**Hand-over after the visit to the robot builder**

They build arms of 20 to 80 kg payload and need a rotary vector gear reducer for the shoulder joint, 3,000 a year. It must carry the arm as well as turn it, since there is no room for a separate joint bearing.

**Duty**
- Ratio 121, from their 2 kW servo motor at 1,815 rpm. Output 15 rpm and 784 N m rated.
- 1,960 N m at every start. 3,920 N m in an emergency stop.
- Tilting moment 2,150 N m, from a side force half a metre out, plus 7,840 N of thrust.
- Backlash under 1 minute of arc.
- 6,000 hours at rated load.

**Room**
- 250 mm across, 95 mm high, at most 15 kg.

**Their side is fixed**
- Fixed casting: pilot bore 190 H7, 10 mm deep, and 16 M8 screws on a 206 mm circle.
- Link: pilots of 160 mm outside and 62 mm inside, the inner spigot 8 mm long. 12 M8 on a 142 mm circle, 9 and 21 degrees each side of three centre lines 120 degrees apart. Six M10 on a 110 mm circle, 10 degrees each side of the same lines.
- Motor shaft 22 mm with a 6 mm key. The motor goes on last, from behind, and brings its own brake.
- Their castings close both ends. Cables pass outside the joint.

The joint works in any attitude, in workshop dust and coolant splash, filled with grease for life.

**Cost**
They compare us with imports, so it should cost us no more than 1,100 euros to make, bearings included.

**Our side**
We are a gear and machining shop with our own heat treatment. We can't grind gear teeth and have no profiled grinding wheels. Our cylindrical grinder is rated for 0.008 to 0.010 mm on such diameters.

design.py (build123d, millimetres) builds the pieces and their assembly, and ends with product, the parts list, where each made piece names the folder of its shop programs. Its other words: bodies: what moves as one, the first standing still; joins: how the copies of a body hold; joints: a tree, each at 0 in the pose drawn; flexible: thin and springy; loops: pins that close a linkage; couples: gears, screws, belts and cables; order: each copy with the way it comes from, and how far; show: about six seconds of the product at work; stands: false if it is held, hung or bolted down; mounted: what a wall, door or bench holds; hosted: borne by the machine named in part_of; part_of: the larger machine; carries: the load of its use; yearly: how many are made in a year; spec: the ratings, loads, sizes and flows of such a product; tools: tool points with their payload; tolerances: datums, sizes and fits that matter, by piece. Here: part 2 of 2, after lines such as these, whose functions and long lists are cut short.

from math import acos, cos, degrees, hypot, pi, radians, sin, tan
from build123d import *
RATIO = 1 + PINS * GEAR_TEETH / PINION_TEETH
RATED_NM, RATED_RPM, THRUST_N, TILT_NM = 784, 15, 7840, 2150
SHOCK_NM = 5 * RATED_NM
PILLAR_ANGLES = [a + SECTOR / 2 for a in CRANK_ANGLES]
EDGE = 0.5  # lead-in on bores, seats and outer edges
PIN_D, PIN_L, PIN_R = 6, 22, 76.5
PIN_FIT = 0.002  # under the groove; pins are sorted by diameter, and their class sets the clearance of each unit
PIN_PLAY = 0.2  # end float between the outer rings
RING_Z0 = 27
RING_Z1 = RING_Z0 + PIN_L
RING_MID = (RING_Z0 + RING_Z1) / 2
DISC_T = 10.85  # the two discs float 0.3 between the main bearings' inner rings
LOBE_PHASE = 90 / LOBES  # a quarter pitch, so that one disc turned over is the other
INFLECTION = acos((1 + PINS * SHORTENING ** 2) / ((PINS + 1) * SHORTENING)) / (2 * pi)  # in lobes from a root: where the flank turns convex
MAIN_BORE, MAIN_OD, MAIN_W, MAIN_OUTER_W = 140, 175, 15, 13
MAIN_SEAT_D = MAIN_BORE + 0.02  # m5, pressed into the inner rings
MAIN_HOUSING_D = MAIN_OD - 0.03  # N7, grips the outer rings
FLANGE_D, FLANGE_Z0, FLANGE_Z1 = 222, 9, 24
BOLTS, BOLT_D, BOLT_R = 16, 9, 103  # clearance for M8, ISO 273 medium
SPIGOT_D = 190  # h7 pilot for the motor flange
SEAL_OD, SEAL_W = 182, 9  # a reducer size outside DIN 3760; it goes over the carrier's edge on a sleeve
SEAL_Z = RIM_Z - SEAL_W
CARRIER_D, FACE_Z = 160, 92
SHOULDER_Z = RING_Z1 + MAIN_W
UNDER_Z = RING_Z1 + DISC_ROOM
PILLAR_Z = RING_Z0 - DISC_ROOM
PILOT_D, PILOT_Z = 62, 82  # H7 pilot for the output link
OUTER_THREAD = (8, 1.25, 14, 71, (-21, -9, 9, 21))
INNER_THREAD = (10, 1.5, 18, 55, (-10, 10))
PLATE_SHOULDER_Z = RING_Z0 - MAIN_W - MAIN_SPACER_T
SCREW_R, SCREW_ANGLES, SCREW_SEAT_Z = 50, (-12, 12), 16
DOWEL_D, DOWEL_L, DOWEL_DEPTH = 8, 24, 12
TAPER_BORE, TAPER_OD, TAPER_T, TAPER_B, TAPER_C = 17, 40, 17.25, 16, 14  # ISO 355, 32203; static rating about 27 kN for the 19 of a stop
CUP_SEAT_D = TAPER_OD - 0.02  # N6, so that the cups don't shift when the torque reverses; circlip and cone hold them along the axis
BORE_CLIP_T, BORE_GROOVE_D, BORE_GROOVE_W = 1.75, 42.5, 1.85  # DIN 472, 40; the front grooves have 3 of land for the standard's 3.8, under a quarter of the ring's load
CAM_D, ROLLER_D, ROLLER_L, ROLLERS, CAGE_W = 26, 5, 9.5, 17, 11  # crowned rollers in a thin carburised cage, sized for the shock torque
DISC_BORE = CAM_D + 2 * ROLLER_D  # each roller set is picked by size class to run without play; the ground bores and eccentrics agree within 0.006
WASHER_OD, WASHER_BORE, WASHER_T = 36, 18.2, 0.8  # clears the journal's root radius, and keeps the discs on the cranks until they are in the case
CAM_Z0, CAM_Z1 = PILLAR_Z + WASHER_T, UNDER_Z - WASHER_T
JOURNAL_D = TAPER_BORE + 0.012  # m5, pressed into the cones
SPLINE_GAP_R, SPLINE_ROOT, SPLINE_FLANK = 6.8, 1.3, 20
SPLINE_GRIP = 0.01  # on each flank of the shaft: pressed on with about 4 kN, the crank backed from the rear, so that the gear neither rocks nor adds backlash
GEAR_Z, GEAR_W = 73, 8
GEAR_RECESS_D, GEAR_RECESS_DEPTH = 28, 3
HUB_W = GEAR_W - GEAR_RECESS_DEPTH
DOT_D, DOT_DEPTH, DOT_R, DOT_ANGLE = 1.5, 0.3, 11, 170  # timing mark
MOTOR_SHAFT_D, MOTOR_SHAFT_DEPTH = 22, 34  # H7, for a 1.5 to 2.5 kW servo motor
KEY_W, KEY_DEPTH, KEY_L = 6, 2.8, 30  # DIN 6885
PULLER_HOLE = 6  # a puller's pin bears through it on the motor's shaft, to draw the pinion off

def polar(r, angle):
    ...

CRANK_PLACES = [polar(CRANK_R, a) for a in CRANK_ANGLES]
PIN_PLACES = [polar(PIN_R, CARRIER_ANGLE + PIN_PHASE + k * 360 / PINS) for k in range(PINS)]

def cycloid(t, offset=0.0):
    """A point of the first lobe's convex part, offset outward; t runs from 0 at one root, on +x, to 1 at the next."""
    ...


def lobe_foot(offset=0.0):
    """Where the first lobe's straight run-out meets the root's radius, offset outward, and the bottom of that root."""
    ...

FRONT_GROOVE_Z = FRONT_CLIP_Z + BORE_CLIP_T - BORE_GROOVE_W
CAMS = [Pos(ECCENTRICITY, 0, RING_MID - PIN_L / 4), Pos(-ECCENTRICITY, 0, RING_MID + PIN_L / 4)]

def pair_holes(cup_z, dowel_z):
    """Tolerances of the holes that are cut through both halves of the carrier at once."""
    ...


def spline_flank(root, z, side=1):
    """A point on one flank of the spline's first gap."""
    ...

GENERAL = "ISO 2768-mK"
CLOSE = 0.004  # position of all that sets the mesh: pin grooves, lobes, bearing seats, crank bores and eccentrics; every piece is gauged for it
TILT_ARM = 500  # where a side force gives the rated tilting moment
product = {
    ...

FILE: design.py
    "spec": {
        "size": [FLANGE_D, FLANGE_D, FACE_Z],
        "grams": 14600,
        "rpm": RATIO * RATED_RPM,  # rated, at the input
        "mates": [["Case-1", f"PCD {2 * BOLT_R}"], ["Carrier-1", f"PCD {2 * OUTER_THREAD[3]}"], ["Carrier-1", f"PCD {2 * INNER_THREAD[3]}"]],
        "loads": [{"joint": "output", "newton_metres": SHOCK_NM},
                  {"on": "Carrier-1", "newtons": TILT_NM * 1000 / TILT_ARM, "way": [1, 0, 0], "at": [0, 0, RING_MID + TILT_ARM]}],
    },
    "tolerances": {
        "Case": {"general": GENERAL, "datums": [[FLANGE_D / 2 - 2, 0, FLANGE_Z0], [MAIN_HOUSING_D / 2, 0, RING_Z0 - MAIN_W / 2]],
                 "features": [{"at": [SPIGOT_D / 2, 0, FLANGE_Z0 - 2], "size": "h7", "position": 0.02},
                              *[{"at": [MAIN_HOUSING_D / 2, 0, z], "size": "JS6", "position": CLOSE, "ra": 0.8} for z in (RING_Z0 - MAIN_W / 2, RING_Z1 + MAIN_W / 2)],
                              *[{"at": [MAIN_HOUSING_D / 2 - 3, 0, z], "place": 0.01} for z in (RING_Z0, RING_Z1)],
                              *[{"at": [x, y, RING_MID], "d": PIN_D, "size": [0, 0.004], "position": CLOSE, "ra": 0.8} for x, y in PIN_PLACES],
                              {"at": [SEAL_OD / 2, 0, SEAL_Z + SEAL_W / 2], "size": "H8"}]},
        "Ring pin": {"general": GENERAL, "datums": [[0, 0, 0]],  # the size holds within one class
                     "features": [{"at": [0, 0, PIN_L / 2], "d": PIN_D - PIN_FIT, "size": [-0.001, 0.001], "ra": 0.1}, {"at": [0, 0, PIN_L - PIN_PLAY], "place": 0.05}]},
        "Carrier": {"general": GENERAL, "datums": [[*polar(SCREW_R, PILLAR_ANGLES[0]), PILLAR_Z], [MAIN_SEAT_D / 2, 0, SHOULDER_Z - MAIN_W / 2]],
                    "features": [{"at": [MAIN_SEAT_D / 2, 0, SHOULDER_Z - MAIN_W / 2], "size": "js5", "ra": 0.8},
                                 {"at": [MAIN_SEAT_D / 2 + 3, 0, SHOULDER_Z], "place": 0.02},
                                 # The circlips' grooves place the cranks along the axis, and so the cages between the discs
                                 *[{"at": [x + CUP_SEAT_D / 2 + EDGE, y, FRONT_GROOVE_Z + BORE_GROOVE_W], "place": 0.05} for x, y in CRANK_PLACES],
                                 {"at": [CARRIER_D / 2, 0, SEAL_Z + SEAL_W / 2], "size": "h7", "ra": 0.4},
                                 {"at": [*polar(PILOT_D / 2, PILLAR_ANGLES[0]), (PILOT_Z + FACE_Z) / 2], "size": "H7"},
                                 *pair_holes(UNDER_Z + TAPER_T / 2, PILLAR_Z + DOWEL_DEPTH / 2)]},
        "End plate": {"general": GENERAL, "datums": [[*polar(SCREW_R, PILLAR_ANGLES[0]), PILLAR_Z], [MAIN_SEAT_D / 2, 0, RING_Z0 - MAIN_W / 2]],
                      "features": [{"at": [MAIN_SEAT_D / 2, 0, RING_Z0 - MAIN_W / 2], "size": "js5", "ra": 0.8},
                                   {"at": [MAIN_SEAT_D / 2 + 3, 0, PLATE_SHOULDER_Z], "place": 0.02},
                                   *pair_holes(PILLAR_Z - TAPER_T / 2, PILLAR_Z - DOWEL_DEPTH / 2)]},
        # A flank of the spline is the third datum: eccentrics, splines and teeth keep each gear in time within 0.08 at its pitch circle, under half the backlash
        "Crankshaft": {"general": GENERAL, "datums": [[WASHER_BORE / 2 + 2, 0, CAM_Z0], [JOURNAL_D / 2, 0, PILLAR_Z - TAPER_B / 2], spline_flank(SPLINE_ROOT - SPLINE_GRIP, GEAR_Z + HUB_W / 2)],
                       "features": [*[{"at": [JOURNAL_D / 2, 0, z], "size": "js5", "position": CLOSE, "ra": 0.4} for z in (PILLAR_Z - TAPER_B / 2, UNDER_Z + TAPER_B / 2)],
                                    *[{"at": list(cam.position), "d": CAM_D, "size": "h5", "position": CLOSE, "ra": 0.2} for cam in CAMS],
                                    {"at": [WASHER_BORE / 2 + 2, 0, CAM_Z1], "place": 0.02},
                                    {"at": spline_flank(SPLINE_ROOT - SPLINE_GRIP, GEAR_Z + HUB_W / 2, -1), "place": CLOSE / 2, "ra": 0.8}]},
        # All lobes hold this flank's band about the roller bores
        "Cycloid disc": {"general": GENERAL, "datums": [[PIN_R - 10, 0, -DISC_T / 2], *[[x + DISC_BORE / 2, y, 0] for x, y in CRANK_PLACES[:2]]],
                         "features": [*[{"at": [x, y, 0], "d": DISC_BORE, "size": "H5", "position": CLOSE, "ra": 0.2} for x, y in CRANK_PLACES],
                                      {"at": list(((lobe_foot()[0] + cycloid(INFLECTION)) / 2).rotate(Axis.Z, LOBE_PHASE)), "place": CLOSE / 2, "ra": 0.4},
                                      {"at": [PIN_R - 10, 0, DISC_T / 2], "place": 0.02}]},
        # The teeth of gears and pinion: ISO 1328 class 8, and in the gears within 0.02 of their place to the spline
        "Spur gear": {"general": GENERAL, "datums": [[GEAR_RECESS_D / 2, 0, 0], spline_flank(SPLINE_ROOT, HUB_W / 2)],
                      "features": [{"at": spline_flank(SPLINE_ROOT, HUB_W / 2, -1), "place": 0.005}, {"at": [DOT_R, 0, HUB_W], "place": 0.05}]},
        "Input pinion": {"general": GENERAL, "datums": [[PULLER_HOLE, 0, MOTOR_SHAFT_DEPTH], [-MOTOR_SHAFT_D / 2, 0, KEY_L / 2]],
                         "features": [{"at": [-MOTOR_SHAFT_D / 2, 0, KEY_L / 2], "size": "H7", "ra": 0.8}]},
        "together": [["Carrier", "End plate"]],
    },
}
